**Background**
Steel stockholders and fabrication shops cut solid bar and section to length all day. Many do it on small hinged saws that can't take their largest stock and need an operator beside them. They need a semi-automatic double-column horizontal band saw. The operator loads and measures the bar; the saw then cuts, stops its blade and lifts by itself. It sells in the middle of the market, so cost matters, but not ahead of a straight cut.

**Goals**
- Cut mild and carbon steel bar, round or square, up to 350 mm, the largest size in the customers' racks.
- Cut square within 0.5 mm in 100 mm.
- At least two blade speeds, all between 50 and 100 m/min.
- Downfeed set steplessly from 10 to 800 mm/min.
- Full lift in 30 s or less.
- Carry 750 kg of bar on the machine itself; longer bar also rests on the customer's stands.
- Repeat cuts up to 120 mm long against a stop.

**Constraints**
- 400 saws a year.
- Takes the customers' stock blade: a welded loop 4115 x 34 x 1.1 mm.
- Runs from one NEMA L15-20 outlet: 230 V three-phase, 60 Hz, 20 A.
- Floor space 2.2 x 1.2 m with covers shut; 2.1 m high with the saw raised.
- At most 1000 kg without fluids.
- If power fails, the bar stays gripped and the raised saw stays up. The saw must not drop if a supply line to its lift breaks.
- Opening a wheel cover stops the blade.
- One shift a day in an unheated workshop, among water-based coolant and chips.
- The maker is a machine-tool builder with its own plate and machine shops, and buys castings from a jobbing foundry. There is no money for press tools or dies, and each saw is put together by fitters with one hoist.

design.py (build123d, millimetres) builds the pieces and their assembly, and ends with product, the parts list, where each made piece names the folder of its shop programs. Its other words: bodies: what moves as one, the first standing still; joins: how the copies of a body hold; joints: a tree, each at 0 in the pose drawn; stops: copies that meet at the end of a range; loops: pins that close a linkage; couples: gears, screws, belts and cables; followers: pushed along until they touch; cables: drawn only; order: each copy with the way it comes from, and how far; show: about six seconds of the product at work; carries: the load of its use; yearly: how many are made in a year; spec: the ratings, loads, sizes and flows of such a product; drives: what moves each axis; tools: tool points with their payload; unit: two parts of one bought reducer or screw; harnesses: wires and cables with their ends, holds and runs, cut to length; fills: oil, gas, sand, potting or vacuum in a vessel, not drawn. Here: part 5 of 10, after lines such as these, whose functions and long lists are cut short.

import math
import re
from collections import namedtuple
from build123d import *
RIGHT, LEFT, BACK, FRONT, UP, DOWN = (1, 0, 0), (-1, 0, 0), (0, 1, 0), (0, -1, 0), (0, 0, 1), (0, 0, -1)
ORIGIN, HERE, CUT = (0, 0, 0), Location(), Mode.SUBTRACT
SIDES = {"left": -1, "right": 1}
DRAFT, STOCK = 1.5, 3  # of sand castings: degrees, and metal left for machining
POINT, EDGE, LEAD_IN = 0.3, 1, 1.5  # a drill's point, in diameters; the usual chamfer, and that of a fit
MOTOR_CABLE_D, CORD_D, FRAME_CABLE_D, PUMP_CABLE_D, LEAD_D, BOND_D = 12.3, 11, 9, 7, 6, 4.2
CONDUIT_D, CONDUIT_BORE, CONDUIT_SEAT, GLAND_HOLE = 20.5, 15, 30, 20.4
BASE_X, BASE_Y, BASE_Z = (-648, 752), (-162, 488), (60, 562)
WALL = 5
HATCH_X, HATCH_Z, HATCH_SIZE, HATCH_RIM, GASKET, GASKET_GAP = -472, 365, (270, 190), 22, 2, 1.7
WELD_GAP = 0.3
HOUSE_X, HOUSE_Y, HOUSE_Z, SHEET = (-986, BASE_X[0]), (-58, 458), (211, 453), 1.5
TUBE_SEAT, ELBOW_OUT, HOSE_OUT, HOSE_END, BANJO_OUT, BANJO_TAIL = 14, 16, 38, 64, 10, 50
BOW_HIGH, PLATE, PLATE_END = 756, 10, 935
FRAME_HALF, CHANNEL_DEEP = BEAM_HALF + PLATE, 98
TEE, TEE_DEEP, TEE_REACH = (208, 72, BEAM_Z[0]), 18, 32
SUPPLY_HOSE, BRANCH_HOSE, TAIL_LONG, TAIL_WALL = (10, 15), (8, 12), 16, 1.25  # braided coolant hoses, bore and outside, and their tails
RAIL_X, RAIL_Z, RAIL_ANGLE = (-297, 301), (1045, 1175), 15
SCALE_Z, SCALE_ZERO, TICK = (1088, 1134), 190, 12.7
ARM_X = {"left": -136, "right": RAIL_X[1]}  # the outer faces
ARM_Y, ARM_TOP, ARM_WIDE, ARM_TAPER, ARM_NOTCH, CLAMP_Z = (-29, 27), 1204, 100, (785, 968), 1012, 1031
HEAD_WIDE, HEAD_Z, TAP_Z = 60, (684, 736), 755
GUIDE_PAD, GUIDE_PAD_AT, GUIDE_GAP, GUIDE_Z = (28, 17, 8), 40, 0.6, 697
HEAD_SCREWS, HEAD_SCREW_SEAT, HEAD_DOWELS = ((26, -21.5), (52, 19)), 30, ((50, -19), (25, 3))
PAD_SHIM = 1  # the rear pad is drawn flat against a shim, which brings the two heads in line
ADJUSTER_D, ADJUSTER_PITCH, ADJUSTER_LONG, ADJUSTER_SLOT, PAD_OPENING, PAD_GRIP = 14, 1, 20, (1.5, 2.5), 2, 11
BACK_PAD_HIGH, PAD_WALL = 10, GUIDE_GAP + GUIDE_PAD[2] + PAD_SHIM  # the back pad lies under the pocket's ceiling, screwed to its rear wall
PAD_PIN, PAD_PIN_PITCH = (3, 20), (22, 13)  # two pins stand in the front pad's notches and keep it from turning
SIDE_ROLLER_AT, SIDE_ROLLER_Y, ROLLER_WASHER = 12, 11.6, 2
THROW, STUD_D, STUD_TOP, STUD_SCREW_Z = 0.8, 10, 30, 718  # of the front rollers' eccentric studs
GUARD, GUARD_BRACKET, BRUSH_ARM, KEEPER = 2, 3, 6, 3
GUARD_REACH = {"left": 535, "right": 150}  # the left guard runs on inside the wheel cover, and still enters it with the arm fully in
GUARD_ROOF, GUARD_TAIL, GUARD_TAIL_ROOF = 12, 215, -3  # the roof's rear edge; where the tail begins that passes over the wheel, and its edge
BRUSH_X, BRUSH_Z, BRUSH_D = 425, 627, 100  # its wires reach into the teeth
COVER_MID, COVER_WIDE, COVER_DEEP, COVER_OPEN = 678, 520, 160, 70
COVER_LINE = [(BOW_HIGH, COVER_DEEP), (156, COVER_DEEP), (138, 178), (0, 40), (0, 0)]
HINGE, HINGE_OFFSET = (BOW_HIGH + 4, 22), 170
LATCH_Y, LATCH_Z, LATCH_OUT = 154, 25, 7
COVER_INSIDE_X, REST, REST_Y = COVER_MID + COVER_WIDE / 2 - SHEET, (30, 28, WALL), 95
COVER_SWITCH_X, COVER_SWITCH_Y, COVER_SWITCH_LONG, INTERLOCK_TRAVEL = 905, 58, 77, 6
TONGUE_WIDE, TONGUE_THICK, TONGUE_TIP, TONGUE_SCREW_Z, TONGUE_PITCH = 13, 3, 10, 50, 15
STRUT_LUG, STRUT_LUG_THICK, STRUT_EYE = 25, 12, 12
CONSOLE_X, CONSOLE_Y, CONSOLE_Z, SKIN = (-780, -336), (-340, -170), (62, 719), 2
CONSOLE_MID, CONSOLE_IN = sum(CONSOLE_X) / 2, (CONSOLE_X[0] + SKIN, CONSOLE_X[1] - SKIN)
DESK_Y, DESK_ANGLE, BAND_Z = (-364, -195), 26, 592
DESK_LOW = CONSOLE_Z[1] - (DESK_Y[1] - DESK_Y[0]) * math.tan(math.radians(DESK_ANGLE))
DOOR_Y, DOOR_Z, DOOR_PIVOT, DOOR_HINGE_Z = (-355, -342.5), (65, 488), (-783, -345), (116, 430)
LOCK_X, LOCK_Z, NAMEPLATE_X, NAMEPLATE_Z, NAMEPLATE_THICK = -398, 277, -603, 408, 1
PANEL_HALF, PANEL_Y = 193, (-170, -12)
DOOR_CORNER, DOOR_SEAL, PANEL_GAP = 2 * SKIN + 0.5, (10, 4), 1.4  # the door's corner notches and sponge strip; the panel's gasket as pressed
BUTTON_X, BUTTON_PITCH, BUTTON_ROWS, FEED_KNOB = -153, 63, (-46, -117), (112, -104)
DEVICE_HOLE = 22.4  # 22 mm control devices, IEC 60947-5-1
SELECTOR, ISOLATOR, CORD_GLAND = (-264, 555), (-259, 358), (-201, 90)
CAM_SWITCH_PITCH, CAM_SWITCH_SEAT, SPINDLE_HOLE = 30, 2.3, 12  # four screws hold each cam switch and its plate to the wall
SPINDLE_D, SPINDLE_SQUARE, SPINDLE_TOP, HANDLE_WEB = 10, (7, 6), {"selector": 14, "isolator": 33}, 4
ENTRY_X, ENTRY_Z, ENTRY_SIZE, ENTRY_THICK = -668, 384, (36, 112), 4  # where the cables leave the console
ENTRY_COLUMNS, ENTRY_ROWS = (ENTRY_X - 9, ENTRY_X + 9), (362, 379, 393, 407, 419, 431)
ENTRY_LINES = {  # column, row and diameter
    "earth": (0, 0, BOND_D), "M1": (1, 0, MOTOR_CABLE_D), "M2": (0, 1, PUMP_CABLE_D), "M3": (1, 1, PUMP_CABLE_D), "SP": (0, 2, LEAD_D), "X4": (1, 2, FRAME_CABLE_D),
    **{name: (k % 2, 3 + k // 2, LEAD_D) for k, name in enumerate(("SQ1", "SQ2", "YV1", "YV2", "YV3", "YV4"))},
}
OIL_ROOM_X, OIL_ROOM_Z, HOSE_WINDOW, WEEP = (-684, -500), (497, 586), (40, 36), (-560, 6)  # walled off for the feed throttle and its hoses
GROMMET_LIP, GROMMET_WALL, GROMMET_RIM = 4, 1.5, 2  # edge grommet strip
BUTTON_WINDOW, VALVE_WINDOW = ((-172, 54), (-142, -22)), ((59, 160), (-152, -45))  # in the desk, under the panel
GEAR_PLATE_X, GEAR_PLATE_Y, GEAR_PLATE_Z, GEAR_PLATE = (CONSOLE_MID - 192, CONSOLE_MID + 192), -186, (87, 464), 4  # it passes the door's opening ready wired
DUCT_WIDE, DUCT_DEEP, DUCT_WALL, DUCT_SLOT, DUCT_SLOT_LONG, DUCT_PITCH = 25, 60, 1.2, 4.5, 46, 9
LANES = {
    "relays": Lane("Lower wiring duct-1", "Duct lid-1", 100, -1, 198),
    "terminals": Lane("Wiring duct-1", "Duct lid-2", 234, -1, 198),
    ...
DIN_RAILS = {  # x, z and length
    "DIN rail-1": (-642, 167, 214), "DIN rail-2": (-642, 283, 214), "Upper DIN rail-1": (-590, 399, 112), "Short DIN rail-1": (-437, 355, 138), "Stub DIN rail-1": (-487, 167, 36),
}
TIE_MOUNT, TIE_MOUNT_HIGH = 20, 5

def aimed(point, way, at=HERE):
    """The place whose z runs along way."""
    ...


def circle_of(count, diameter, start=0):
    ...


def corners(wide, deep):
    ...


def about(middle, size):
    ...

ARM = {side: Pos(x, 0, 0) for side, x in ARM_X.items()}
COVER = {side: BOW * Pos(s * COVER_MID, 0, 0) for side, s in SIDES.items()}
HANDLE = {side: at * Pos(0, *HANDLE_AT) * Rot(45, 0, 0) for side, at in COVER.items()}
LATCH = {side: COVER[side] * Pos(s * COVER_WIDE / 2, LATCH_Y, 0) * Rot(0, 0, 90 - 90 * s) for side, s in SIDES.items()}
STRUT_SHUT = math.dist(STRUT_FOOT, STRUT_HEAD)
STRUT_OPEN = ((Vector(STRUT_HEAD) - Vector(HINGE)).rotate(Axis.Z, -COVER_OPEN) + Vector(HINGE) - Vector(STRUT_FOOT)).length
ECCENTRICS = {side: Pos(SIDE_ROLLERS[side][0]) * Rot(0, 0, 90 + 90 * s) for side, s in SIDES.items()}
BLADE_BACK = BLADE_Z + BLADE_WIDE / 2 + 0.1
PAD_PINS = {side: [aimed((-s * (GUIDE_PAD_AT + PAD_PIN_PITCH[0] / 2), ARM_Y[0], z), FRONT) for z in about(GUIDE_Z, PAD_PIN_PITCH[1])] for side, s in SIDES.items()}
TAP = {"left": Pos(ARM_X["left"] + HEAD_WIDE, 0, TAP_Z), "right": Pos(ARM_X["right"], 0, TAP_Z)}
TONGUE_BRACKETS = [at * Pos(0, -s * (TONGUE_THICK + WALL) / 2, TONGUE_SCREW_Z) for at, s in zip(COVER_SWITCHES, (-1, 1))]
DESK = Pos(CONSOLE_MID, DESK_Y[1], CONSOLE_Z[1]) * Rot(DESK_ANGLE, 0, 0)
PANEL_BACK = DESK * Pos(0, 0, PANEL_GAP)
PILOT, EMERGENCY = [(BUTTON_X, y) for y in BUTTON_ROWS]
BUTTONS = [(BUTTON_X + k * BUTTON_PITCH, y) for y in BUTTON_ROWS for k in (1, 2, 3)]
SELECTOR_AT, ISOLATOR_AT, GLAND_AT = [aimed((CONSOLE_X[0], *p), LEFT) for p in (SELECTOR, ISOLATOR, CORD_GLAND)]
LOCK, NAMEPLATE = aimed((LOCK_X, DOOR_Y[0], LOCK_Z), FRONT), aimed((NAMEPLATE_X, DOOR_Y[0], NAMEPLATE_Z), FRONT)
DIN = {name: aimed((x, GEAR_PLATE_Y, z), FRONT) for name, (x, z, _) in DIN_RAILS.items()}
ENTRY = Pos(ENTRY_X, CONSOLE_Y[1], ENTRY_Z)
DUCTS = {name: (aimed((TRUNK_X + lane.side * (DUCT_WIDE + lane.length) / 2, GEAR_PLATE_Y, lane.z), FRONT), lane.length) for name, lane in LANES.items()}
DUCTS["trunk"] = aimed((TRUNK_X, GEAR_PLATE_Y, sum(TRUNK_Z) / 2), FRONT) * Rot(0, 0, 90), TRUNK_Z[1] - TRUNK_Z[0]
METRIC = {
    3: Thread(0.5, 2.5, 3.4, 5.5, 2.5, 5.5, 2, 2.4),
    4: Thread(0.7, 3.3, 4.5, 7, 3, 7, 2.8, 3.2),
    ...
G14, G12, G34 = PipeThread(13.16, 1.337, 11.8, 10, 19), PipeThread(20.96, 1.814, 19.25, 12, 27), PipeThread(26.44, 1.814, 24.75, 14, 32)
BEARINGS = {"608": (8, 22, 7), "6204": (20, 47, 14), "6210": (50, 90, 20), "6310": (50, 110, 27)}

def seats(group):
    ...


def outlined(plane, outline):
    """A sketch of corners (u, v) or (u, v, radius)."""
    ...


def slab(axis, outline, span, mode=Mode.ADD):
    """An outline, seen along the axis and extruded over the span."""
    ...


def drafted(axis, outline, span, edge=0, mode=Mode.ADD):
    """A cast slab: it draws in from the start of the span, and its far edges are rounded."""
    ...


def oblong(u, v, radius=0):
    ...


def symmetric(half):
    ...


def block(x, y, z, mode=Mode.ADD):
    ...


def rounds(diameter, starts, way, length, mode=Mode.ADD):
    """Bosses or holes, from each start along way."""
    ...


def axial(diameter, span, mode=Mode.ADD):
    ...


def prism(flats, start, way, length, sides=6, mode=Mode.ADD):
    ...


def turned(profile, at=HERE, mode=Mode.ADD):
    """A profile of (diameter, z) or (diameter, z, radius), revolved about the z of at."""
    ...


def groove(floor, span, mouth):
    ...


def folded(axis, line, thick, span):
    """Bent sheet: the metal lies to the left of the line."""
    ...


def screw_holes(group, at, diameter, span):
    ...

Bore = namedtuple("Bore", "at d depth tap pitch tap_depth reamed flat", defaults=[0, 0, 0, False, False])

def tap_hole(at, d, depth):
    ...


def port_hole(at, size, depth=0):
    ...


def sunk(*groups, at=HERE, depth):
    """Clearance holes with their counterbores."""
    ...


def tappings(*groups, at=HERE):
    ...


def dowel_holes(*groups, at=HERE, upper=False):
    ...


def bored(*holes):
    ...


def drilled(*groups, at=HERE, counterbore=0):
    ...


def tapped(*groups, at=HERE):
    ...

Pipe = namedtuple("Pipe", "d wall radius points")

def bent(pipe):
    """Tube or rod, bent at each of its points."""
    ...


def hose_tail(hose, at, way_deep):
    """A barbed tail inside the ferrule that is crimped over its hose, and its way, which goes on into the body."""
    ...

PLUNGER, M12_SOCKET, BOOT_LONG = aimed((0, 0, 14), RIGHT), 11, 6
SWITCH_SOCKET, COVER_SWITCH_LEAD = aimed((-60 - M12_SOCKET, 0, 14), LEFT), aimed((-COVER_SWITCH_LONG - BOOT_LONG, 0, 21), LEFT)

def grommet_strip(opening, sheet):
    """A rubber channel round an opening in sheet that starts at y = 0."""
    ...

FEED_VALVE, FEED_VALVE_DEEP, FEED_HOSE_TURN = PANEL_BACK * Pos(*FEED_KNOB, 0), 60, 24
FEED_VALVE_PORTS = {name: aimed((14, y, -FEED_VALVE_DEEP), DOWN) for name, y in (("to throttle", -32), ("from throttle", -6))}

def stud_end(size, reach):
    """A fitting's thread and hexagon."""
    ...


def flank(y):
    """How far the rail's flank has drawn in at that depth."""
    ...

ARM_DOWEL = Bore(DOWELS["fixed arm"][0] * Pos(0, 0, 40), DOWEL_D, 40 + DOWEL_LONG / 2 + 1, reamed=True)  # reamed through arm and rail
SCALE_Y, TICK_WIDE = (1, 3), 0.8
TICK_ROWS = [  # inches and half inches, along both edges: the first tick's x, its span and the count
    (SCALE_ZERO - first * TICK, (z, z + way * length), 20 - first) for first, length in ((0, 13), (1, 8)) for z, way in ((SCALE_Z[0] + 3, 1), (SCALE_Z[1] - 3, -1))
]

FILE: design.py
def make_rail_scale():
    with BuildPart() as piece:
        block(RAIL_X, SCALE_Y, (SCALE_Z[0] + 2, SCALE_Z[1] - 2))
        with BuildSketch(Plane.XZ.offset(-SCALE_Y[0])):
            for x, span, count in TICK_ROWS:
                with Locations(*[(x - 2 * k * TICK, sum(span) / 2) for k in range(count)]):
                    Rectangle(TICK_WIDE, abs(span[1] - span[0]))
        extrude(amount=-TICK_DEEP, mode=CUT)
    return piece.part


ARM_HOOK = [(ARM_Y[1] + 1, ARM_NOTCH), (0, ARM_NOTCH), (0, RAIL_Z[1]), (ARM_Y[1] + 1, RAIL_Z[1] - flank(ARM_Y[1] + 1))]


def arm_casting(side):
    inward, (front, rear), low, out = -SIDES[side], ARM_Y, HEAD_Z[1] - STOCK - 0.5, -STOCK - 0.5
    outline = [(out, low), (HEAD_WIDE - out, low), (HEAD_WIDE - out, ARM_TAPER[0] + 16, 30), (ARM_WIDE, ARM_TAPER[1], 30), (ARM_WIDE, ARM_TOP, 3), (out, ARM_TOP)]
    hollow = [(14, ARM_TAPER[0] + 10, 8), (HEAD_WIDE - 12, ARM_TAPER[0] + 10, 8), (ARM_WIDE - 14, ARM_TAPER[1] + 25, 8), (14, ARM_TAPER[1] + 25, 8)]
    notch = [(rear, ARM_NOTCH + 2), (STOCK, ARM_NOTCH + STOCK, 4), (STOCK, RAIL_Z[1] - 11, 4), (rear, RAIL_Z[1] - 10)]
    with BuildPart() as piece:
        drafted("y", [(inward * x, *rest) for x, *rest in outline], (front - STOCK, rear))
        drafted("y", [(inward * x, *rest) for x, *rest in hollow], (rear, front + 18), 4, CUT)
        slab("x", notch, (-ARM_WIDE, ARM_WIDE), CUT)
    return piece.part


def arm_bores(side):
    inward, back = -SIDES[side], ARM[side].inverse()
    return [
        Bore(aimed((inward * ARM_WIDE / 2, ARM_Y[0], CLAMP_Z), FRONT), METRIC[12].hole, 1 - ARM_Y[0]),
        *[Bore(aimed((inward * 25, ARM_Y[0], z), FRONT), 4, 3) for z in about(TAP_Z, 20)],
        tap_hole(aimed((min(0, inward * HEAD_WIDE), 0, TAP_Z), LEFT), 8, 16),
        *tappings(f"{side} head", f"{side} tap", "arm clip", at=ARM[side]),
        *dowel_holes(f"{side} head", at=ARM[side], upper=True),
        ARM_DOWEL._replace(at=back * ARM_DOWEL.at),
    ]


def guide_arm(side):
    inward = -SIDES[side]
    with BuildPart() as piece:
        add(arm_casting(side))
        block((0, inward * 2 * ARM_WIDE), (ARM_Y[0], BASE_Y[1]), (HEAD_Z[1], 2 * ARM_TOP), Mode.INTERSECT)
        block((inward * HEAD_WIDE, inward * ARM_WIDE), BASE_Y, (HEAD_Z[1], ARM_TAPER[0]), CUT)
        slab("x", ARM_HOOK, (-ARM_WIDE, ARM_WIDE), CUT)
        bored(*arm_bores(side))
    return piece.part


def make_left_guide_arm():
    return guide_arm("left")


def make_right_guide_arm():
    return guide_arm("right")


WEDGE_Y = (3, ARM_Y[1])
WEDGE_THREAD = tap_hole(aimed((0, WEDGE_Y[0], CLAMP_Z), FRONT), 12, WEDGE_Y[1])


def make_clamp_wedge():
    front, rear = WEDGE_Y
    with BuildPart() as piece:
        slab("x", [(front, ARM_NOTCH), (rear, ARM_NOTCH), (rear, RAIL_Z[0] + flank(rear)), (front, RAIL_Z[0] + flank(front))], about(0, ARM_WIDE))
        bored(WEDGE_THREAD)
    return piece.part


KNOB_CLIP = (9, 1.1, ARM_Y[0] - ARM_Y[1] - METRIC[12].pitch)  # its groove, its thickness and its place: one turn behind the wedge


def make_clamp_knob():
    floor, thick, place = KNOB_CLIP
    with BuildPart() as piece:
        turned([(0, -63), (12, -63), (12, 0), (28, 0), (30, 22), (74, 24, 5), (74, 42, 5), (48, 42), (44, 38), (30, 38), (28, 41), (0, 41)])
        rounds(20, [(x, y, 20) for x, y in circle_of(7, 86)], UP, 25, CUT)
        groove(floor, (place - thick - 0.05, place), 12)
    return piece.part


def make_clip(floor, thick, outside):  # DIN 6799
    with BuildPart() as piece:
        turned(oblong((floor, outside), (0, thick)))
        block((0, outside), about(0, 0.85 * floor), (0, thick), CUT)
    return piece.part


def head_pockets(side):
    """Outline and ceiling of the rooms for the rollers, the pads and the blade."""
    rooms = [
        ((-12, 24), about(0, 47), 6.5, GUIDE_Z + 7 + ROLLER_WASHER),
        ((18, HEAD_WIDE + 10), (-GUIDE_GAP - GUIDE_PAD[2] - PAD_OPENING, PAD_WALL), 6.2, BLADE_BACK + BACK_PAD_HIGH),
        ((-10, 30), about(0, 9), 4.2, BLADE_BACK + 3),
    ]
    return [(oblong([-SIDES[side] * x for x in span], across_blade, radius), ceiling) for span, across_blade, radius, ceiling in rooms]


def head_bores(side):
    screws = sunk(f"{side} head", f"{side} rear pad", f"{side} back pad", at=ARM[side], depth=HEAD_SCREW_SEAT + 1)
    pins = [Bore(at, PAD_PIN[0], PAD_PIN[1] + 1, reamed=True) for at in PAD_PINS[side]]
    stud = Bore(ARM[side].inverse() * aimed((THROW, 0, 0), DOWN, ECCENTRICS[side]), STUD_D, STUD_TOP + 1, reamed=True)
    lock = tap_hole(ARM[side].inverse() * seats(f"{side} eccentric")[0] * Pos(0, 0, 2), 6, 10)
    adjuster = Bore(aimed((-SIDES[side] * GUIDE_PAD_AT, ARM_Y[0], GUIDE_Z), FRONT), ADJUSTER_D - ADJUSTER_PITCH, ADJUSTER_LONG + 4, ADJUSTER_D, ADJUSTER_PITCH, ADJUSTER_LONG + 1)
    return [*screws, *pins, stud, lock, adjuster, *dowel_holes(f"{side} head", at=ARM[side]), *tappings(f"{side} rear roller", f"{side} guard", "brush arm", at=ARM[side])]


def guide_head(side):
    with BuildPart() as piece:
        block((0, -SIDES[side] * HEAD_WIDE), ARM_Y, HEAD_Z)
        for outline, ceiling in head_pockets(side):
            slab("z", outline, (HEAD_Z[0], ceiling), CUT)
        bored(*head_bores(side))
    return piece.part


def make_left_guide_head():
    return guide_head("left")


def make_right_guide_head():
    return guide_head("right")


STUD_CLIP, STUD_SHOULDER = (6, 0.7, 12.3), BEARINGS["608"][2] + ROLLER_WASHER
STUD_JOURNAL = [(7, -5), (7.99, -4.5), (7.99, BEARINGS["608"][2]), (12, BEARINGS["608"][2]), (12, STUD_SHOULDER)]  # g6 in the 608
STUD_SHANK = [(STUD_D - 2, STUD_TOP), (STUD_D - 0.02, STUD_TOP - 1), (STUD_D - 0.02, STUD_SHOULDER)]
STUD_GROOVE, STUD_SLOT = (STUD_CLIP[0], (-STUD_CLIP[1] - 0.05, 0)), (1.5, (-5, -3))

def make_eccentric_stud():  # a screwdriver turns it until the roller meets the blade
    with BuildPart() as piece:
        turned([(0, STUD_JOURNAL[0][1]), *STUD_JOURNAL, (0, STUD_SHOULDER)])
        turned([(0, STUD_TOP), *STUD_SHANK, (0, STUD_SHOULDER)], Pos(THROW, 0, 0))
        groove(*STUD_GROOVE, STUD_D)
        block(about(0, STUD_D), about(0, STUD_SLOT[0]), STUD_SLOT[1], CUT)
    return piece.part


def pin_notches(span):
    for x, y in corners(*PAD_PIN_PITCH):
        block(about(x, PAD_PIN[0] + 0.2), (y - math.copysign(PAD_PIN[0] / 2 + 0.1, y), 2 * y), span, CUT)


def make_guide_pad():
    with BuildPart() as piece:
        block(about(0, GUIDE_PAD[0]), about(0, GUIDE_PAD[1]), (0, GUIDE_PAD[2]))
        chamfer(piece.edges().group_by(Axis.Z)[0], EDGE)
        axial(5, (2, GUIDE_PAD[2]), CUT)
        pin_notches((3, GUIDE_PAD[2]))
    return piece.part


BACK_PAD_THREAD = tap_hole(aimed((0, 0, BACK_PAD_HIGH / 2), BACK), 5, 10)


def make_back_pad():
    with BuildPart() as piece:
        block(about(0, GUIDE_PAD[0]), (-GUIDE_PAD[1], 0), (0, BACK_PAD_HIGH))
        chamfer(piece.edges().group_by(Axis.Z)[0].filter_by(Axis.Y), EDGE)
        bored(BACK_PAD_THREAD)
    return piece.part


ADJUSTER_BORES = [Bore(Pos(0, 0, ADJUSTER_LONG), METRIC[5].hole, ADJUSTER_LONG + 3), Bore(Pos(0, 0, ADJUSTER_LONG), METRIC[5].head + 0.5, ADJUSTER_LONG - PAD_GRIP, flat=True)]


def make_pad_adjuster():
    with BuildPart() as piece:
        axial(ADJUSTER_D, (0, ADJUSTER_LONG))
        chamfer(piece.edges().filter_by(GeomType.CIRCLE), ADJUSTER_PITCH / 2)
        bored(*ADJUSTER_BORES)
        block(about(0, ADJUSTER_D), about(0, ADJUSTER_SLOT[0]), (ADJUSTER_LONG - ADJUSTER_SLOT[1], ADJUSTER_LONG), CUT)  # for a screwdriver
    return piece.part


def make_pad_shim():
    with BuildPart() as piece:
        block(about(0, GUIDE_PAD[0]), about(0, GUIDE_PAD[1]), (0, PAD_SHIM))
        axial(METRIC[5].hole, (0, PAD_SHIM), CUT)
    return piece.part


def blade_guard(side, roof_start):
    s, reach, front, top = SIDES[side], GUARD_REACH[side], ARM_Y[0] - GUARD, HEAD_Z[1]
    with BuildPart() as piece:
        block((-s * 15, s * reach), (front, ARM_Y[0]), (HEAD_Z[0] + 1, top - 2 * GUARD - 1))
        folded("x", [(GUARD_ROOF, top), (front, top), (front, HEAD_Z[0] + 1)], GUARD, sorted((s * roof_start, s * reach)))
        if reach > GUARD_TAIL:
            block((s * GUARD_TAIL, s * reach), (GUARD_TAIL_ROOF, GUARD_ROOF), HEAD_Z, CUT)
        drilled(f"{side} guard", "guard top", at=ARM[side])
    return piece.part


def make_left_blade_guard():
    return blade_guard("left", 2)


def make_right_blade_guard():
    return blade_guard("right", 22)


def make_guard_bracket():
    with BuildPart() as piece:
        folded("y", [(-44, 0), (0, 0), (0, 40)], GUARD_BRACKET, (-12, 12))
        rounds(24, [(0, 0, 40)], LEFT, GUARD_BRACKET)
        with BuildSketch(Plane.YZ), Locations((0, 29)):
            SlotOverall(31, METRIC[8].hole, rotation=90)
        extrude(amount=-GUARD_BRACKET, mode=CUT)
        drilled("guard top", at=ARM["left"] * Pos(0, 0, HEAD_Z[1]))
    return piece.part


TAP_NOZZLE, TAP_WAY, TAP_BALL_D = (13, 0, -42), 5.5, 13
TAP_VALVE = Pos(TAP_NOZZLE[0], 0, 35) * Rot(0, 15, 0)
TAP_BALL, TAP_TAIL = TAP_VALVE * Pos(0, 0, 22), TAP_VALVE * Pos(0, 0, 36)


def make_coolant_tap():
    with BuildPart() as piece:
        block((0, 6), (-19, 6), (-2, 12))
        block((0, TAP_NOZZLE[0]), (-5, 5), (-2, 12))
        rounds(8, [TAP_NOZZLE], UP, 80)
        turned([(0, 0), (14, 0), (14, 8), (19, 10), (19, 34), (14, 36), (0, 36)], TAP_VALVE)
        rounds(TAP_WAY + 0.5, [TAP_NOZZLE], UP, 80, CUT)
        hose_tail(BRANCH_HOSE, TAP_TAIL, 35)
        with Locations(TAP_BALL * Rot(0, 90, 0)):
            Sphere(TAP_BALL_D / 2 + 0.05, mode=CUT)
            Cylinder(2.55, 12, align=(Align.CENTER, Align.CENTER, Align.MIN), mode=CUT)
        drilled("right tap", at=TAP["right"])
    return piece.part


def make_tap_lever():  # with its stem and ball
    with BuildPart() as piece:
        Sphere(TAP_BALL_D / 2, rotation=(0, 0, 90))
        rounds(5, [ORIGIN], RIGHT, 16)
        slab("x", oblong((-5, 5), (-5, 45), 4), (15.5, 18.5))
        axial(TAP_WAY, about(0, TAP_BALL_D), CUT)
    return piece.part


TEE_PORTS = {"supply": aimed((0, 14, -TEE_DEEP / 2), BACK), "left": aimed((-12, 0, -TEE_DEEP / 2), LEFT), "right": aimed((TEE_REACH, 0, -TEE_DEEP), DOWN)}


def make_coolant_tee():  # fed from behind; one tail lies along the beam, one hangs behind the right arm
    with BuildPart() as piece:
        block((-12, TEE_REACH + 9), (-14, 14), (-TEE_DEEP, 0))
        for name, at in TEE_PORTS.items():
            hose_tail(SUPPLY_HOSE if name == "supply" else BRANCH_HOSE, at, 13)
        rounds(8, [(-5, 0, -TEE_DEEP / 2)], RIGHT, TEE_REACH + 10, CUT)
        drilled("coolant tee", at=Pos(TEE))
    return piece.part


ELBOW_TAIL, STRAIGHT_TAIL, SUPPLY_WAY = aimed((28, 0, HOSE_OUT), RIGHT), Pos(0, 0, 5), SUPPLY_HOSE[0] - 2 * TAIL_WALL


def make_coolant_elbow():
    with BuildPart() as piece:
        stud_end(G14, 6)
        prism(17, (0, 0, 6), UP, 14)
        add(bent(Pipe(SUPPLY_HOSE[0], TAIL_WALL, 15, [(0, 0, 20), (0, 0, HOSE_OUT), ELBOW_TAIL.position])))
        hose_tail(SUPPLY_HOSE, ELBOW_TAIL, 0)
        axial(SUPPLY_WAY, (-G14.stud, 20), CUT)
    return piece.part


def make_coolant_tail():
    with BuildPart() as piece:
        stud_end(G14, 0)
        hose_tail(SUPPLY_HOSE, STRAIGHT_TAIL, STRAIGHT_TAIL.position.Z + G14.stud)
    return piece.part


BRUSH_THREAD = tap_hole(aimed(ORIGIN, FRONT), 8, BRUSH_ARM)


def make_brush_arm():  # its slots take up the brush's wear
    root, top = ARM_X["right"] - 34.5 - BRUSH_X, HEAD_Z[1] + 4 - BRUSH_Z
    with BuildPart() as piece:
        slab("y", [(root, top, 4), (root, top - 32, 4), (-33, top - 32, 10), (-12, -14, 10), (16, -14, 10), (-14, top, 20)], (0, BRUSH_ARM))
        bored(BRUSH_THREAD)
        with BuildSketch(Plane.XZ), Locations(*[(seat.position.X - BRUSH_X, seat.position.Z - BRUSH_Z - 4) for seat in seats("brush arm")]):
            SlotCenterToCenter(10, METRIC[6].hole, rotation=90)
        extrude(amount=-BRUSH_ARM, mode=CUT)
    return piece.part


BRUSH_FILL, BRUSH_CORE = (14, 27), 30


def make_chip_brush():
    with BuildPart() as piece:
        turned(oblong((BRUSH_CORE, BRUSH_D), BRUSH_FILL))
        with Locations((0, 0, 20)), PolarLocations(BRUSH_D / 2 - 8, 36):  # tufts of wire
            Box(24, 1.2, 16, mode=CUT)
    return piece.part


def make_brush_hub():
    (low, top), rim = BRUSH_FILL, 58
    with BuildPart() as piece:
        turned([(10.1, 0.2), (22, 0.2), (22, 12), (rim - 4, 12), (rim, low), (BRUSH_CORE, low), (BRUSH_CORE, top), (rim, top), (rim - 4, 29.8), (44, 29.8), (41, 28.3), (27, 28.3), (24, 29.8), (10.1, 29.8)])
    return piece.part


# Wheel covers
def make_cover_hood():
    with BuildPart() as piece:
        folded("x", [(BOW_HIGH, HINGE[1] + 4), *COVER_LINE], SHEET, about(0, COVER_WIDE - 2 * SHEET))
        drilled("left hinges", "left handle", at=COVER["left"])
    return piece.part


def make_cover_outer_side():
    with BuildPart() as piece:
        slab("x", [(BOW_HIGH, 0), *[(*corner, 2 * SHEET) for corner in COVER_LINE[:-1]], COVER_LINE[-1]], about(0, SHEET))
    return piece.part


def make_cover_inner_side():
    clear = CHANNEL_DEEP + 5
    outline = [(*COVER_LINE[0], 2 * SHEET), (180, COVER_DEEP), (180, 50), (225, 50), (225, clear, 10), (740, clear), (748, 80), (BOW_HIGH, 80)]
    with BuildPart() as piece:
        slab("x", outline, about(0, SHEET))
    return piece.part


def make_cover_handle():
    half = [(60, 0), (60, 24, 3), (42, 38, 4)]
    with BuildPart() as piece:
        slab("y", [*symmetric(half), (-38, 0), (-36, 27, 5), (36, 27, 5), (38, 0)], (-11, 11))
        drilled("left handle", at=HANDLE["left"], counterbore=30)
    return piece.part


def hinge_leaf(way):
    block((-30, 30), (-4, -2), (0, way * 24))
    rounds(8, [(-30, 0, 0)], RIGHT, 60)
    rounds(METRIC[5].hole, [(x, 0, way * 17) for x in (-18, 18)], FRONT, 4, CUT)


def make_hinge_foot():
    with BuildPart() as piece:
        hinge_leaf(-1)
        block((-12.1, 12.1), (-5, 5), (-5, 5), CUT)
        rounds(4, [(-13, 0, 0)], RIGHT, 26)
    return piece.part


def make_hinge_flap():
    with BuildPart() as piece:
        hinge_leaf(1)
        for s in (-1, 1):
            block((s * 12, s * 30), (-5, 5), (-5, 5), CUT)
        rounds(4.1, [(-12, 0, 0)], RIGHT, 24, CUT)
    return piece.part


def make_latch_base():
    with BuildPart() as piece:
        slab("y", [(1.5, 8), (13, 8, 4), (13, 32), (10, 54), (13, 59), (12, 60), (6, 50), (1.5, 44)], (-10, 10))  # the lever is drawn shut
        slab("y", [(1.5, 8), (11.8, 8), (11.8, 32), (8.8, 54), (12, 60), (1.5, 60)], (-8.8, 8.8), CUT)
        block((5, 15), (-2, 2), (34, 47), CUT)
        slab("x", oblong((-9, 9), (8, 66), 6), (0, 1.5))
        slab("y", [(0, 35), (18, 35, 5), (18, 46, 5), (0, 46)], (-0.75, 0.75))  # eye for a pin
        rounds(3.5, [(14.5, -1, 40.5)], BACK, 2, CUT)
        rounds(4, [(LATCH_OUT + 2, -11, 14)], BACK, 22)  # the lever's rivet
        rounds(3.1, [(LATCH_OUT, -11, LATCH_Z)], BACK, 22, CUT)
    return piece.part


def make_latch_bail():
    with BuildPart() as piece:
        with BuildLine(Plane.YZ.offset(LATCH_OUT)) as bail:
            FilletPolyline(*oblong((-13, 13), (-4.5, LATCH_Z)), radius=2.5, close=True)
        with BuildSketch(Plane(bail.line @ 0, z_dir=bail.line % 0)):
            Circle(1.5)
        sweep(path=bail.line)
    return piece.part


def make_latch_keeper():
    with BuildPart() as piece:
        slab("z", oblong((-42, LATCH_OUT + 2), (-7, 7), 2), (-KEEPER, 0))
        drilled("right keeper", at=LATCH["right"])
    return piece.part


def make_cover_rest():  # a shut cover lies on two: one on its outer side, one on the frame under its inner side
    with BuildPart() as piece:
        Box(*REST, align=(Align.CENTER, Align.MIN, Align.CENTER))
    return piece.part


def make_cover_switch():  # drawing the tongue out forces its contacts open
    with BuildPart() as piece:
        slab("z", oblong((-COVER_SWITCH_LONG, 15), (-15, 15), 3), (0, 28))
        rounds(4.3, [(-45, y, 0) for y in (-10, 10)], UP, 28, CUT)
        block(about(0, TONGUE_WIDE + 3), about(0, TONGUE_THICK + 3), (TONGUE_TIP - 2, 28), CUT)
        axial(10.1, (2, TONGUE_TIP + INTERLOCK_TRAVEL), CUT)
        turned([(0, -BOOT_LONG), (LEAD_D + 6, -BOOT_LONG), (LEAD_D + 3, 0), (0, 0)], COVER_SWITCH_LEAD)  # the boot of its potted lead
    return piece.part


def make_cover_plunger():
    with BuildPart() as piece:
        axial(10, (4, TONGUE_TIP))
    return piece.part


def make_switch_tongue():  # its slots let it be set to the switch
    with BuildPart() as piece:
        slab("y", symmetric([(TONGUE_WIDE / 2, TONGUE_TIP, 2), (TONGUE_WIDE / 2, TONGUE_SCREW_Z - 8, 2), (14, TONGUE_SCREW_Z - 8, 2), (14, TONGUE_SCREW_Z + 8, 2)]), about(0, TONGUE_THICK))
        with BuildSketch(Plane.XZ), Locations(*[(x, TONGUE_SCREW_Z) for x in about(0, TONGUE_PITCH)]):
            SlotCenterToCenter(3, METRIC[4].hole, rotation=90)
        extrude(amount=TONGUE_THICK, both=True, mode=CUT)
    return piece.part


def make_tongue_bracket():  # welded to the cover's outer side
    with BuildPart() as piece:
        slab("y", [(-18, -11, 3), (COVER_INSIDE_X - COVER_SWITCH_X, -11), (COVER_INSIDE_X - COVER_SWITCH_X, 11), (-18, 11, 3)], about(0, WALL))
        tapped("right tongue", at=TONGUE_BRACKETS[1])
    return piece.part


STRUT_THREAD = tap_hole(aimed((STRUT_LUG_THICK / 2, 0, 0), RIGHT), 6, STRUT_LUG_THICK)


def make_strut_lug():
    with BuildPart() as piece:
        slab("x", [(-11, -STRUT_LUG), (11, -STRUT_LUG), (11, 11, 10), (-11, 11, 10)], about(0, STRUT_LUG_THICK))
        bored(STRUT_THREAD)
    return piece.part


def strut_eye(z):
    rounds(16, [(-5.9, 0, z)], RIGHT, 11.8)
    rounds(8.1, [(-6, 0, z)], RIGHT, 12, CUT)


def make_strut_tube():
    gland = 40 + STRUT_OPEN - STRUT_SHUT
    with BuildPart() as piece:
        turned([(0, 0), (8, 0), (8, 24), (18, 24), (18, gland + 15), (8.1, gland + 15), (8.1, gland), (15, gland), (15, 27), (0, 27)])
        strut_eye(0)
    return piece.part


def make_strut_rod():
    with BuildPart() as piece:
        turned([(0, 30), (14.9, 30), (14.9, 40), (8, 40), (8, STRUT_SHUT), (0, STRUT_SHUT)])
        strut_eye(STRUT_SHUT)
    return piece.part


# Console
APRON_Z = DOOR_Z[1] + 3
OIL_ROOM_Y = (DOOR_Y[0] + SKIN, CONSOLE_Y[1] - SKIN)
HOSE_WAY = [room[0] + 2 * SKIN + GROMMET_LIP + size / 2 for room, size in zip((OIL_ROOM_X, OIL_ROOM_Z), HOSE_WINDOW)]


def hose_window(less=0):
    return oblong(*[about(middle, size - 2 * less) for middle, size in zip(HOSE_WAY, HOSE_WINDOW)], 9 - less)


def make_window_grommet():
    with BuildPart() as piece:
        grommet_strip(hose_window, SKIN)
    return piece.part


def make_console_shell():
    (left, right), (front, back), (low, top) = CONSOLE_X, CONSOLE_Y, CONSOLE_Z
    side = [(back, low), (back, top - SKIN), (back - 3 * SKIN, top - SKIN), (back - 3 * SKIN, top), (DESK_Y[1], top), (DESK_Y[0], DESK_LOW), (DESK_Y[0], BAND_Z), (DOOR_Y[0], BAND_Z), (DOOR_Y[0], APRON_Z), (front, APRON_Z), (front, low)]
    with BuildPart() as piece:
        folded("z", [(right, DESK_Y[0]), (right, back), (left, back), (left, DESK_Y[0])], SKIN, CONSOLE_Z)
        slab("x", side, CONSOLE_X, Mode.INTERSECT)
        rounds(SPINDLE_HOLE, [(left, *SELECTOR), (left, *ISOLATOR)], RIGHT, SKIN, CUT)
        rounds(GLAND_HOLE, [(left, *CORD_GLAND)], RIGHT, SKIN, CUT)
        slab("y", oblong(about(ENTRY_X, ENTRY_SIZE[0]), about(ENTRY_Z, ENTRY_SIZE[1]), 2), (back - SKIN, back), CUT)  # for the gland plate
        slab("y", hose_window(), (back - SKIN, back), CUT)  # made-up hoses pass here
        rounds(WEEP[1], [(WEEP[0], back, OIL_ROOM_Z[0] + SKIN + WEEP[1])], FRONT, SKIN, CUT)  # a leak drains here
        drilled("gland plate", "selector", "isolator")
        screw_holes("console", HERE, METRIC[8].hole, (GEAR_PLATE_Y - back, 0))
    return piece.part


def entry_way(name):
    """The x and z at which a line leaves the console."""
    column, row, _ = ENTRY_LINES[name]
    return ENTRY_COLUMNS[column], ENTRY_ROWS[row]


def make_cable_gland_plate():
    with BuildPart() as piece:
        slab("y", oblong(about(0, ENTRY_SIZE[0] + 12), about(0, ENTRY_SIZE[1] + 28), 4), (0, ENTRY_THICK))
        for name, (*_, d) in ENTRY_LINES.items():
            x, z = entry_way(name)
            rounds(d, [(x - ENTRY_X, 0, z - ENTRY_Z)], BACK, ENTRY_THICK, CUT)
        drilled("gland plate", at=ENTRY)
    return piece.part


CORD_HOOK, HANK_HOOK = [Pipe(8, 0, 12, [ORIGIN, (0, reach, 0), (0, reach, 30)]) for reach in (32, 62)]


def make_cord_hook():
    return bent(CORD_HOOK)


def make_hank_hook():
    return bent(HANK_HOOK)


def make_tie_mount():
    with BuildPart() as piece:
        slab("z", oblong(about(0, TIE_MOUNT), about(0, TIE_MOUNT), 2), (0, 1.5))
        block((-5, 5), (-4, 4), (1.5, TIE_MOUNT_HIGH))
        block((-2.6, 2.6), (-4, 4), (1.5, 3.5), CUT)
    return piece.part


def make_earth_stud():
    with BuildPart() as piece:
        turned([(0, 0), (12, 0), (12, 2), (6, 2), (6, 11), (0, 11)])
    return piece.part


def make_earth_lug():
    with BuildPart() as piece:
        slab("z", oblong((-6, 6), (-6, 14), 5.9), (0, 1))
        rounds(5, [(0, 9, 2.5)], BACK, 13)
        axial(6.4, (0, 1), CUT)
    return piece.part


def desk_windows():
    """The panel lifts out of them with its buttons and the feed valve."""
    (left, right), (front, rear) = BUTTON_WINDOW
    tongue = [(14, rear, 2), (14, rear - 10, 3), (-8, rear - 10, 3), (-8, rear, 2)]  # for the panel's middle screw
    return [(left, front, 3), (right, front, 3), (right, rear, 3), *tongue, (left, rear, 3)], oblong(*VALVE_WINDOW, 3)


def make_console_desk():
    with BuildPart() as piece:
        folded("x", [(CONSOLE_Y[1], CONSOLE_Z[1]), (DESK_Y[1], CONSOLE_Z[1]), (DESK_Y[0], DESK_LOW), (DESK_Y[0], BAND_Z)], SKIN, CONSOLE_IN)
        for window in desk_windows():
            extrude(outlined(Plane(DESK), window), SKIN, both=True, mode=CUT)
        drilled("panel")
    return piece.part


PANEL_OUTLINE = oblong((-PANEL_HALF, PANEL_HALF), PANEL_Y, 2)


def make_panel_gasket():  # closed-cell NBR sponge
    with BuildPart() as piece:
        slab("z", PANEL_OUTLINE, (0, GASKET))
        for window in desk_windows():
            slab("z", window, (0, GASKET), CUT)
        drilled("panel", at=DESK)
    return piece.part


def make_console_apron():
    with BuildPart() as piece:
        folded("x", [(DESK_Y[0] + SKIN, BAND_Z), (DOOR_Y[0], BAND_Z), (DOOR_Y[0], APRON_Z), (CONSOLE_Y[0] + SKIN, APRON_Z)], SKIN, CONSOLE_IN)
    return piece.part


def make_oil_tray():  # with the partition, seal-welded all round: no oil reaches the switchgear
    (left, _), (low, top), (front, back) = OIL_ROOM_X, OIL_ROOM_Z, OIL_ROOM_Y
    with BuildPart() as piece:
        folded("y", [(left, top), (left, low), (CONSOLE_IN[1], low)], SKIN, OIL_ROOM_Y)
        slab("z", [(left, front), (CONSOLE_IN[1], front), (CONSOLE_IN[1], back, 2.5), (left, back)], OIL_ROOM_Z, Mode.INTERSECT)
    return piece.part


def make_oil_partition():
    (left, right), (_, low), (front, back), nose, under = OIL_ROOM_X, OIL_ROOM_Z, OIL_ROOM_Y, DESK_Y[0] + SKIN, SKIN + WELD_GAP
    top, nose_top, step = CONSOLE_Z[1] - under, DESK_LOW + SKIN * math.tan(math.radians(DESK_ANGLE)) - under, BAND_Z + under
    with BuildPart() as piece:
        folded("y", [(left, low), (right, low), (right, top)], SKIN, (nose, back))
        slab("x", [(back, low), (back, top), (DESK_Y[1], top, 3), (nose, nose_top, 3), (nose, step), (front, step), (front, low)], OIL_ROOM_X, Mode.INTERSECT)
    return piece.part


WELD_NUT = (9, 3.5)


def make_weld_nut():  # DIN 929 M4
    with BuildPart() as piece:
        prism(WELD_NUT[0], ORIGIN, UP, WELD_NUT[1])
        axial(4, (0, WELD_NUT[1]), CUT)
    return piece.part


def make_console_front():
    y = (CONSOLE_Y[0], CONSOLE_Y[0] + SKIN)
    with BuildPart() as piece:
        block(CONSOLE_IN, y, (CONSOLE_Z[0], APRON_Z))
        slab("y", oblong((CONSOLE_X[0] + 25, CONSOLE_X[1] - 25), (DOOR_Z[0] + 20, DOOR_Z[1] - 18), 5), y, CUT)
    return piece.part


def make_console_floor():
    with BuildPart() as piece:
        slab("z", oblong(CONSOLE_IN, (CONSOLE_Y[0] + SKIN, CONSOLE_Y[1] - SKIN), 2.5), (CONSOLE_Z[0], CONSOLE_Z[0] + SKIN))
    return piece.part


def make_console_door():
    (left, right), (front, back), (low, top), corner = CONSOLE_IN, DOOR_Y, DOOR_Z, DOOR_CORNER
    with BuildPart() as piece:
        folded("z", [(left, back), (left, front), (right, front), (right, back)], SKIN, (low + corner, top - corner))
        folded("x", [(back, top), (front, top), (front, low), (back, low)], SKIN, (left + corner, right - corner))
        block(about(LOCK_X, 22.4), (front, front + SKIN), about(LOCK_Z, 64.4), CUT)
        drilled("lock", "nameplate")
    return piece.part


CORNER_BEVEL = 15
CORNER_LONG = DOOR_Y[1] - DOOR_Y[0] - DOOR_CORNER * math.tan(math.radians(CORNER_BEVEL))


def make_door_corner():  # welded into each corner and dressed, so that the rim meets the gasket all round
    slope = math.tan(math.radians(CORNER_BEVEL))
    with BuildPart() as piece:
        block(about(0, DOOR_CORNER), about(0, DOOR_CORNER), (0, 2 * CORNER_LONG))
        split(bisect_by=Plane((0, 0, CORNER_LONG), z_dir=(-slope, -slope, 1)), keep=Keep.BOTTOM)
    return piece.part


def make_door_gasket():  # the door's rim presses a third of the way into it
    with BuildPart() as piece:
        for inset, mode in ((0, Mode.ADD), (DOOR_SEAL[0], CUT)):
            block((CONSOLE_IN[0] + inset, CONSOLE_IN[1] - inset), (CONSOLE_Y[0] - DOOR_SEAL[1], CONSOLE_Y[0]), (DOOR_Z[0] + inset, DOOR_Z[1] - inset), mode)
    return piece.part


def make_door_hinge_knuckle():
    with BuildPart() as piece:
        turned([(4.97, -23), (10, -23, 2), (10, 0), (4.97, 0)])
        block((0, 3), (3, 14), (-20, -1))
    return piece.part


def make_door_hinge_socket():
    with BuildPart() as piece:
        turned([(5.1, 0), (9.8, 0), (9.8, 23, 3), (0, 23), (0, 17), (5.1, 17)])
        block((3, 5), (-6, 2), (1, 20))
    return piece.part


def make_door_lock():
    with BuildPart() as piece:
        slab("z", oblong((-14, 14), (-46, 46), 2), (0, 5))
        block((-11, 11), (-32, 32), (-15, 0))
        chamfer(piece.edges().group_by(Axis.Z)[-1], 1.5)
        for span in ((-42, -5), (-4.2, 25), (25.8, 42)):  # seams round the push field, the grip and its hinge
            block((-10.8, 10.8), (span[0] - 0.8, span[1] + 0.8), (4, 5), CUT)
            block((-10, 10), span, (4, 5))
        turned([(0, -15), (10.1, -15), (10.1, 0), (15.1, 0), (15.1, 5), (0, 5)], Pos(0, -16, 0), CUT)
        screw_holes("lock", LOCK, 4, (-6.3, 0))
    return piece.part


def make_lock_barrel():
    with BuildPart() as piece:
        turned([(0, -17.2), (10, -17.2), (10, 0), (15, 0), (15, 8, 1.5), (0, 8)])
        block((-3.5, 3.5), (-3.5, 3.5), (-20, -17.2))
        block((-0.7, 0.7), (-4, 4), (4, 8), CUT)
        axial(5, (-20, -8), CUT)
    return piece.part


def make_lock_cam():  # its ramps draw the door onto the gasket
    with BuildPart() as piece:
        slab("z", oblong((-9, 48), (-9, 9), 5), (0, 3))
        block((-3.55, 3.55), (-3.55, 3.55), (0, 3), CUT)
        for s in (-1, 1):
            slab("x", [(s * 2, 3), (s * 9, 1.2), (s * 9, 3)], (15, 48), CUT)
        slab("y", [(41, 3), (48, 1.2), (48, 3)], (-9, 9), CUT)
    return piece.part


def make_nameplate():
    with BuildPart() as piece:
        slab("z", oblong(about(0, 133), about(0, 90), 4), (0, NAMEPLATE_THICK))
        drilled("nameplate", at=NAMEPLATE)
    return piece.part


DIAL_TICKS, DIAL_SWEEP, DIAL_RADII, TICK_DEEP = 11, 300, (32, 38), 0.3

def make_control_panel():
    with BuildPart() as piece:
        slab("z", PANEL_OUTLINE, (0, SKIN))
        rounds(DEVICE_HOLE, [(x, y, 0) for x, y in (PILOT, EMERGENCY, FEED_KNOB, *BUTTONS)], UP, SKIN, CUT)
        drilled("panel", at=PANEL_BACK)
        with Locations((*FEED_KNOB, SKIN)), PolarLocations(sum(DIAL_RADII) / 2, DIAL_TICKS, 90 - DIAL_SWEEP / 2, DIAL_SWEEP, endpoint=True):
            Box(DIAL_RADII[1] - DIAL_RADII[0], 0.3, 2 * TICK_DEEP, mode=CUT)
    return piece.part


DEVICE_NECK = [(0, -16), (22, -16), (22, 0)]  # M22x1, through the panel into the block behind it
DEVICE_SOCKET = [(12.1, -2), (16.1, -2), (16.1, -12), (0, -12)]
DEVICE_STEM = [(0, -8), (16, -8), (16, -2), (12, -2)]


def make_button_bezel():
    with BuildPart() as piece:
        turned([*DEVICE_NECK, (29.5, 0), (29.5, 12, 1), (25, 12), (25, 3), (12.1, 3), *DEVICE_SOCKET])
    return piece.part


def make_button_cap():
    with BuildPart() as piece:
        turned([*DEVICE_STEM, (12, 7), (24.6, 7), (24.6, 12.5, 1), (0, 12.5)])
    return piece.part


def make_pilot_lamp():
    with BuildPart() as piece:
        turned([*DEVICE_NECK, (29.5, 0), (29.5, 6), (27, 6), (27, 15, 6), (0, 15)])
    return piece.part


def make_stop_collar():
    with BuildPart() as piece:
        turned([*DEVICE_NECK, (60, 0), (60, 1.5), (29.5, 1.5), (29.5, 12), (12.1, 12), *DEVICE_SOCKET])
    return piece.part


def make_stop_mushroom():
    with BuildPart() as piece:
        turned([*DEVICE_STEM, (12, 16), (34, 16), (39, 20), (39, 29, 3), (0, 30)])
    return piece.part


def make_feed_dial():
    with BuildPart() as piece:
        turned([*DEVICE_NECK, (30, 0), (30, 10), (12.1, 10), *DEVICE_SOCKET])
    return piece.part


def make_feed_knob():
    with BuildPart() as piece:
        turned([*DEVICE_STEM, (12, 10.2), (56, 10.2), (56, 13), (46, 15), (44, 35, 2), (0, 35)])
        rounds(12, [(x, y, 16) for x, y in circle_of(10, 54)], UP, 20, CUT)
    return piece.part


SELECTOR_THICK, LEGEND, LEGEND_THICK, SELECTOR_THROW = 7, 44, 0.5, 60


def switch_plate_holes():
    axial(SPINDLE_HOLE, (0, 30), CUT)
    drilled("selector", at=SELECTOR_AT, counterbore=30)


def handle_socket(name):
    """For the spindle's square, and for the screw in its end."""
    top, side = SPINDLE_TOP[name], about(0, SPINDLE_SQUARE[0] + 0.05)
    block(side, side, (0, top), CUT)
    axial(METRIC[4].hole, (top, top + HANDLE_WEB), CUT)
    axial(METRIC[4].head + 0.4, (top + HANDLE_WEB, top + 30), CUT)


def make_selector_plate():
    with BuildPart() as piece:
        slab("z", oblong(about(0, 48), about(0, 48), 3), (0, SELECTOR_THICK))
        slab("z", oblong(about(0, LEGEND + 0.4), about(0, LEGEND + 0.4), 1), (SELECTOR_THICK - LEGEND_THICK, SELECTOR_THICK), CUT)
        switch_plate_holes()
    return piece.part


def make_selector_legend():  # covers the plate's screws
    with BuildPart() as piece:
        slab("z", oblong(about(0, LEGEND), about(0, LEGEND), 1), (-LEGEND_THICK, 0))
        axial(SPINDLE_HOLE, (-LEGEND_THICK, 0), CUT)
        with PolarLocations(18, 3, -90 - SELECTOR_THROW, 2 * SELECTOR_THROW, endpoint=True):
            Box(4, 0.8, LEGEND_THICK, mode=CUT)
    return piece.part


def make_selector_handle():
    with BuildPart() as piece:
        turned([(0, SELECTOR_THICK + 1), (28, SELECTOR_THICK + 1), (26, 16), (0, 16)])
        slab("x", [(-14, 12), (24, 12), (24, 32, 3), (-10, 32, 6)], (-5, 5))
        handle_socket("selector")
    return piece.part


def make_isolator_plate():
    with BuildPart() as piece:
        slab("z", oblong(about(0, 66), about(0, 66), 3), (0, 9))
        axial(62, (9, 26))
        switch_plate_holes()
        with Locations((0, 0, 18)), PolarLocations(31, 4, 45):  # for padlocks
            Box(8, 12, 8, mode=CUT)
    return piece.part


def make_isolator_handle():  # its disc covers the plate's screws
    with BuildPart() as piece:
        turned([(0, 27), (57, 27), (57, 32, 1), (52, 32), (51, 29.5), (0, 29.5)])
        slab("y", [(-27, 29), (30, 29), (34, 48, 3), (-22, 48, 6)], (-6, 6))
        handle_socket("isolator")
    return piece.part


def device_block(wide, high, deep):
    """What sits behind the panel and takes a device's neck."""
    with BuildPart() as piece:
        slab("z", oblong(about(0, wide), about(0, high), 3), (-deep, 0))
        axial(22, (-16, 0), CUT)
    return piece.part


CAM_SWITCHES, CHAMBER_Z, CHAMBER, CAM_WIRE_IN = {"selector": (44, 44, 75), "isolator": (50, 54, 62)}, -28, 13, 8


def make_cam_switch(name):  # a stack of contact chambers on the spindle
    wide, high, deep = CAM_SWITCHES[name]
    with BuildPart() as piece:
        slab("z", oblong(about(0, wide), about(0, high), 3), (-deep, 0))
        turned([(0, 0), (SPINDLE_D + 0.1, 0), (SPINDLE_D + 0.1, -2), *DEVICE_SOCKET[1:]], mode=CUT)
        tapped("selector", at=SELECTOR_AT * Pos(0, 0, -SKIN))
        for z in range(CHAMBER_Z, 4 - deep, -CHAMBER):  # terminal screws at the sides; the wires enter from above and below
            for s in (-1, 1):
                rounds(7, [(s * wide / 2, y, z) for y in about(0, high - 14)], (-s, 0, 0), 3, CUT)
                rounds(7, [(x, s * high / 2, z) for x in about(0, wide - 2 * CAM_WIRE_IN)], (0, -s, 0), 3, CUT)
    return piece.part


SPINDLE_THREAD = {name: tap_hole(Pos(0, 0, top), 4, 10) for name, top in SPINDLE_TOP.items()}


def make_switch_spindle(name):
    (side, long), top = SPINDLE_SQUARE, SPINDLE_TOP[name]
    with BuildPart() as piece:
        turned([(0, -SKIN - 11.9), (16, -SKIN - 11.9), (16, -SKIN - 2), (SPINDLE_D, -SKIN - 2), (SPINDLE_D, top - long), (0, top - long)])
        block(about(0, side), about(0, side), (top - long, top))
        bored(SPINDLE_THREAD[name])
    return piece.part


def make_contact_block(elements):
    """A ring nut's carrier with its contact or lamp elements side by side."""
    with BuildPart() as piece:
        add(device_block(30, 42, 20))
        with Locations((0, 0, -20)), GridLocations(10.2, 1, elements, 1):
            Box(10, 38, 17, align=(Align.CENTER, Align.CENTER, Align.MAX))
            Box(10, 18, 25, align=(Align.CENTER, Align.CENTER, Align.MAX))
        with Locations((0, 0, -37)), GridLocations(10.2, 28, elements, 2):
            Cylinder(3, 6, mode=CUT)
    return piece.part


def make_cord_gland():
    with BuildPart() as piece:
        turned([(0, -10), (20, -10), (20, 20), (22, 20), (20, 27, 4), (0, 27)])
        prism(27, ORIGIN, UP, 5)
        prism(24, (0, 0, 9), UP, 11)
        axial(CORD_D, (-10, 27), CUT)
    return piece.part


def make_mains_plug():  # NEMA L15-20P
    with BuildPart() as piece:
        turned([(0, -72), (48, -72), (48, -22, 4), (30, 0), (0, 0)])
        with Locations((0, 0, -82.5)), PolarLocations(11.1, 4):
            Box(1.6, 8, 21)
    return piece.part


def make_gland_nut():
    with BuildPart() as piece:
        prism(26, ORIGIN, DOWN, 6)
        axial(20, (-6, 0), CUT)
    return piece.part


def make_gear_plate():  # its notch passes the isolator and frees the gland plate
    (left, right), (low, top), (x, z) = GEAR_PLATE_X, GEAR_PLATE_Z, (ENTRY_X + 22, ISOLATOR[1] - CAM_SWITCHES["isolator"][1] / 2 - 6)
    with BuildPart() as piece:
        slab("y", [(*corner, 4) for corner in ((left, low), (right, low), (right, top), (x, top), (x, z), (left, z))], (GEAR_PLATE_Y, GEAR_PLATE_Y + GEAR_PLATE))
        drilled("console")
        tapped("rails", "transformer", "ducts")
    return piece.part


def make_din_rail(name):  # 35 x 7.5
    with BuildPart() as piece:
        slab("x", symmetric([(13.5, 0), (13.5, 6.5), (17.5, 6.5), (17.5, 7.5), (12.5, 7.5), (12.5, 1)]), about(0, DIN_RAILS[name][2]))
        drilled("rails", at=DIN[name])
    return piece.part


DUCT_BEAD, DUCT_NECK = [(10.9, DUCT_DEEP - 3), (11.4, DUCT_DEEP - 3), (11.4, DUCT_DEEP - DUCT_WALL)], DUCT_DEEP - 6


def make_duct(name):  # slotted; a finger is broken out for each fan of wires, and the trunk's at each lane
    (at, length), side = DUCTS[name], DUCT_WIDE / 2
    wall = [(side, 0), (side, DUCT_NECK), (10.9, DUCT_NECK + 1), *DUCT_BEAD, (9.9, DUCT_BEAD[2][1]), (9.9, DUCT_NECK + 0.4), (side - DUCT_WALL, DUCT_NECK - 0.5), (side - DUCT_WALL, DUCT_WALL)]
    with BuildPart() as piece:
        slab("x", symmetric(wall), about(0, length))
        with Locations((0, 0, DUCT_DEEP / 2)), GridLocations(DUCT_PITCH, 1, length // DUCT_PITCH, 1):
            Box(DUCT_SLOT, DUCT_WIDE, DUCT_SLOT_LONG, mode=CUT)
        if name == "trunk":
            for lane in LANES.values():
                block(about(lane.z - at.position.Z, DUCT_WIDE), (0, -lane.side * side), (DUCT_WALL, DUCT_NECK), CUT)
        for x, toward in {(fan.gap - at.position.X, -fan.row.side) for fan in FANS.values() if fan.lane == name}:
            block(about(x, DUCT_PITCH), (0, toward * side), about(DUCT_DEEP / 2, DUCT_SLOT_LONG), CUT)
        drilled("ducts", at=at)
    return piece.part


def make_duct_lid(name):
    with BuildPart() as piece:
        slab("x", symmetric([(DUCT_WIDE / 2, DUCT_DEEP), (DUCT_WIDE / 2, DUCT_NECK + 1.2), (11.6, DUCT_NECK + 1.2), *DUCT_BEAD]), about(0, DUCTS[name][1]))
    return piece.part


def make_feed_valve_body():  # two G1/4 ports; its compensator holds the drop over a sharp-edged orifice, whatever the load and the oil's warmth
    with BuildPart() as piece:
        slab("z", oblong((-22, 28), (-45, 20), 3), (-FEED_VALVE_DEEP, 0))
        prism(22, (-22, -20, -36), LEFT, 10)
        axial(22, (-16, 0), CUT)
        bored(*[port_hole(at, G14) for at in FEED_VALVE_PORTS.values()])
    return piece.part


# Switchgear. A row of terminals: their marks from the left, with a comma between two fans of wires, their pitch, their height over the plate, and the side that the wires enter
Row = namedtuple("Row", "marks pitch high side")
Gear = namedtuple("Gear", "copy size rail x rows drop", defaults=[0])
TOP, BOTTOM = 1, -1
BREAKER, CONTACTOR, OVERLOAD, RELAY = (53.8, 82, 68), (44.8, 76, 84), (44.8, 50, 88), (26.8, 72, 42)
THREE_POLES = {"in": Row("1 3 5", 18, 22, TOP), "out": Row("2 4 6", 18, 22, BOTTOM)}
STARTER_X, RELAY_X = (-482, -437, -392), (-698, -671, -644)
OVERLOADS = ("Overload relay", "Pump overload relay", "Coolant overload relay")
